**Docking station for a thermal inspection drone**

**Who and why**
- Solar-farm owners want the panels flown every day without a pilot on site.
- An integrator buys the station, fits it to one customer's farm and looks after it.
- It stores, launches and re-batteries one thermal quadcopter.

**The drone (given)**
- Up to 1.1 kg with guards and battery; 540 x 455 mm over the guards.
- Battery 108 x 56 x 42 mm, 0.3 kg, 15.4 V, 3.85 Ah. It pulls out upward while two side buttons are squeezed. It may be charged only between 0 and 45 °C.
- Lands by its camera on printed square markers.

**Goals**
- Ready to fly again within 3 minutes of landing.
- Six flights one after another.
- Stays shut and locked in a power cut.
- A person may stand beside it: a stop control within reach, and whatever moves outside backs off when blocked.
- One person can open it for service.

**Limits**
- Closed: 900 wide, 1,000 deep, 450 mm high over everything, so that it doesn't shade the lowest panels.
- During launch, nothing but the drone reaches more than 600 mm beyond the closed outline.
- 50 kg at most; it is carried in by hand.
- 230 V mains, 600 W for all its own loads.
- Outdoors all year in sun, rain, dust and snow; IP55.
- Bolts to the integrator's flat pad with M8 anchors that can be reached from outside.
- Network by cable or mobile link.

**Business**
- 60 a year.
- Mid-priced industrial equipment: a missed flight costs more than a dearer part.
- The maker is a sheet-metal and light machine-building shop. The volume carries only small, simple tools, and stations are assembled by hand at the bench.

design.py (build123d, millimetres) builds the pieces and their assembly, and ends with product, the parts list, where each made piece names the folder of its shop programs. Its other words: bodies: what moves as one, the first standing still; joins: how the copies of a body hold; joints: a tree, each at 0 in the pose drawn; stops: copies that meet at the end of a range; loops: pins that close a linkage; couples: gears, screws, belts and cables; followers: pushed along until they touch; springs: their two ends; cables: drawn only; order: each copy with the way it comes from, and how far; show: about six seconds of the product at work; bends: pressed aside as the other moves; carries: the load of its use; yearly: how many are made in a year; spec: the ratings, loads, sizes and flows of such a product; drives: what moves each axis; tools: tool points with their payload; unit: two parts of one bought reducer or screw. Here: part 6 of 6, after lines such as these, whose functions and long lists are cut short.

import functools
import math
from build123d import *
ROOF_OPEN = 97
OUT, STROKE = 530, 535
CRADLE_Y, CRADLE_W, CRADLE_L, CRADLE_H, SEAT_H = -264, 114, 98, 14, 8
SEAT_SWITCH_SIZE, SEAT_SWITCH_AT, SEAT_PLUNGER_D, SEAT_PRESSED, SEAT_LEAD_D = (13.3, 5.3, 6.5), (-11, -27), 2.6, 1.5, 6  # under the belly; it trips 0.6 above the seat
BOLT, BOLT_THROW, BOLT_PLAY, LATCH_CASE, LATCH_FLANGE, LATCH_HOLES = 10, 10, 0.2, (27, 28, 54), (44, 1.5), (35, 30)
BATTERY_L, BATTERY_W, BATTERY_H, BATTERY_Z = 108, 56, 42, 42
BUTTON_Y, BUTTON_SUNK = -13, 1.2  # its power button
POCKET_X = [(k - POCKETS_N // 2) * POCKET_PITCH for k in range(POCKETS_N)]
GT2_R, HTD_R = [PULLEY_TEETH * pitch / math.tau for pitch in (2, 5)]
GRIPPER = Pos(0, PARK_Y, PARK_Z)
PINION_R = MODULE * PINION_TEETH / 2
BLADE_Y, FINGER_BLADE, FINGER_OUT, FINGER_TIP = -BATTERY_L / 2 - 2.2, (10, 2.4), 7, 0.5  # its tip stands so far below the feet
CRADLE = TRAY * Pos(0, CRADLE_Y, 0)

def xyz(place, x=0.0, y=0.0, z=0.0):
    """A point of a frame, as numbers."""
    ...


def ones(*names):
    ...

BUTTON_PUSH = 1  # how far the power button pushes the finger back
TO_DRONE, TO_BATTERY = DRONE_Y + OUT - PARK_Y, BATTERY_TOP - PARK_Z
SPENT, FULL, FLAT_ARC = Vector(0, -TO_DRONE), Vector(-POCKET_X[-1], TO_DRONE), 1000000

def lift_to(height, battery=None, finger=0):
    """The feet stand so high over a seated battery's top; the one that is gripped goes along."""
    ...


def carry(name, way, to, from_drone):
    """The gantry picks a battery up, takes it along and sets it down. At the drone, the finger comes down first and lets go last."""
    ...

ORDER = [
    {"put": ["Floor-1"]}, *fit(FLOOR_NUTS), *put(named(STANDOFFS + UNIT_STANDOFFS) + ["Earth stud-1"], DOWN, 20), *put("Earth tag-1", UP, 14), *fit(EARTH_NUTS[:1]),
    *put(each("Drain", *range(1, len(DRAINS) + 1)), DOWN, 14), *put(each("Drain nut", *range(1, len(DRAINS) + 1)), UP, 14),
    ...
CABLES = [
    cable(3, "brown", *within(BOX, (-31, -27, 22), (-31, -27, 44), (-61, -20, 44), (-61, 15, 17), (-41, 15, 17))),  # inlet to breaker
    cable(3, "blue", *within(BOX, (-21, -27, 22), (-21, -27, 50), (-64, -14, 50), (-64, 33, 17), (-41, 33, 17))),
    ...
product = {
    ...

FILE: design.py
    "couples": [
        {"follows": "drawer rotor", "drive": "drawer", "ratio": round(math.degrees(1 / HTD_R), 3), "between": ones("Drawer pulley", "Drawer clamp"), "belt": "Drawer belt-1"},
        {"follows": "drawer idler", "drive": "drawer rotor", "between": ones("Drawer idler", "Drawer pulley"), "belt": "Drawer belt-1"},
        {"follows": "reach rotor", "drive": "reach", "ratio": -round(math.degrees(1 / GT2_R), 3), "between": ones("Gantry pulley", "Reach clamp"), "belt": "Reach belt-1"},
        {"follows": "reach idler", "drive": "reach rotor", "between": ones("Gantry idler", "Gantry pulley"), "belt": "Reach belt-1"},
        {"follows": "cross rotor", "drive": "cross", "ratio": round(math.degrees(1 / GT2_R), 3), "between": ["Gantry pulley-2", "Cross clamp-1"], "belt": "Cross belt-1"},
        {"follows": "cross idler", "drive": "cross rotor", "between": ["Gantry idler-2", "Gantry pulley-2"], "belt": "Cross belt-1"},
        {"follows": "lift rotor", "drive": "lift", "ratio": -180, "between": ones("Lift screw", "Lift nut"), "unit": True},
        *[{"follows": f"{side} jaw", "drive": "grip", "ratio": round(math.radians(PINION_R), 5), "between": [f"Jaw rack-{k}", "Pinion-1"]} for k, side in ((1, "right"), (2, "left"))],
    ],
    "followers": [{"joint": "flap", "between": ones("Flap", "Tray"), "toward": -1}],
    "bends": [[f"Switch lever-{k + 1}", other] for k, other in enumerate(ones("Drawer clamp", "Drawer clamp", "Reach carriage", "Cross carriage", "Lift carriage"))]
    + [ones("Opening seal", "End plate"), ones("Roof gasket", "Roof")],
    "drives": [
        {"joint": "drawer", "by": ones("Drawer motor stator", "Drawer motor shaft"), "rated": 60, "peak": 84, "speed": 100},
        {"joint": "latch", "by": ones("Latch case", "Latch bolt"), "rated": 4, "peak": 6, "speed": 200},  # the drawer is first drawn off the bolt
        {"joint": "reach", "by": ones("Gantry motor stator", "Gantry motor shaft"), "rated": 26, "peak": 46, "speed": 150},
        {"joint": "cross", "by": ["Gantry motor stator-2", "Gantry motor shaft-2"], "rated": 26, "peak": 46, "speed": 150},
        {"joint": "lift", "by": ones("Lift motor stator", "Lift screw"), "rated": 60, "peak": 120, "speed": 30},
        {"joint": "grip", "by": ones("Servo", "Servo output"), "rated": 0.8, "peak": 1.8, "speed": 60},
    ],
    "tools": [{"on": "Gripper cover-1", "at": xyz(GRIPPER, z=-BATTERY_H / 2), "payload_kg": 0.3}, {"on": "Cradle-1", "at": xyz(CRADLE, z=SEAT_H), "payload_kg": 1.1}],
    "carries": [{"on": ["Cradle-1"], "newtons": 11}],
    "cables": CABLES,
    "order": ORDER,
    "show": [
        {"move": {"drone": 300, "seat plunger": SEAT_PRESSED}, "seconds": 0.5},
        {"move": {"drone": 0, "seat plunger": 0, "latch": BOLT_THROW}, "seconds": 0.5},
        {"move": {"drawer": -OUT, "reach": TO_DRONE}, "seconds": 1},
        {"move": {"latch": 0}, "seconds": 0.05},
        *carry("spent battery", SPENT, {"reach": 0}, from_drone=True),
        {"move": {"lift": 0}, "seconds": 0.2},
        {"move": {"cross": POCKET_X[-1]}, "seconds": 0.4},
        *carry("full battery", FULL, {"reach": TO_DRONE, "cross": 0}, from_drone=False),
        {"move": lift_to(2 * FINGER_OUT), "seconds": 0.05},
        {"move": {"reach": TO_DRONE + BUTTON_Y - BLADE_Y}, "seconds": 0.1},
        {"move": lift_to(FINGER_OUT - BUTTON_SUNK), "seconds": 0.05},
        {"move": lift_to(FINGER_OUT - BUTTON_SUNK - BUTTON_PUSH, finger=BUTTON_PUSH), "seconds": 0.05},  # switches the drone on
        {"move": {"lift": 0, "finger": 0}, "seconds": 0.2},
        {"move": {"roof": -ROOF_OPEN}, "seconds": 0.7},  # by hand
        {"move": {f"{side} {fastening}": 90 for side in ("left", "right") for fastening in ("lock", "catch")}, "seconds": 0.2},
    ],
    "spec": {"grams": 45000, "volts": 230, "watts": 600, "ip": 55},
}
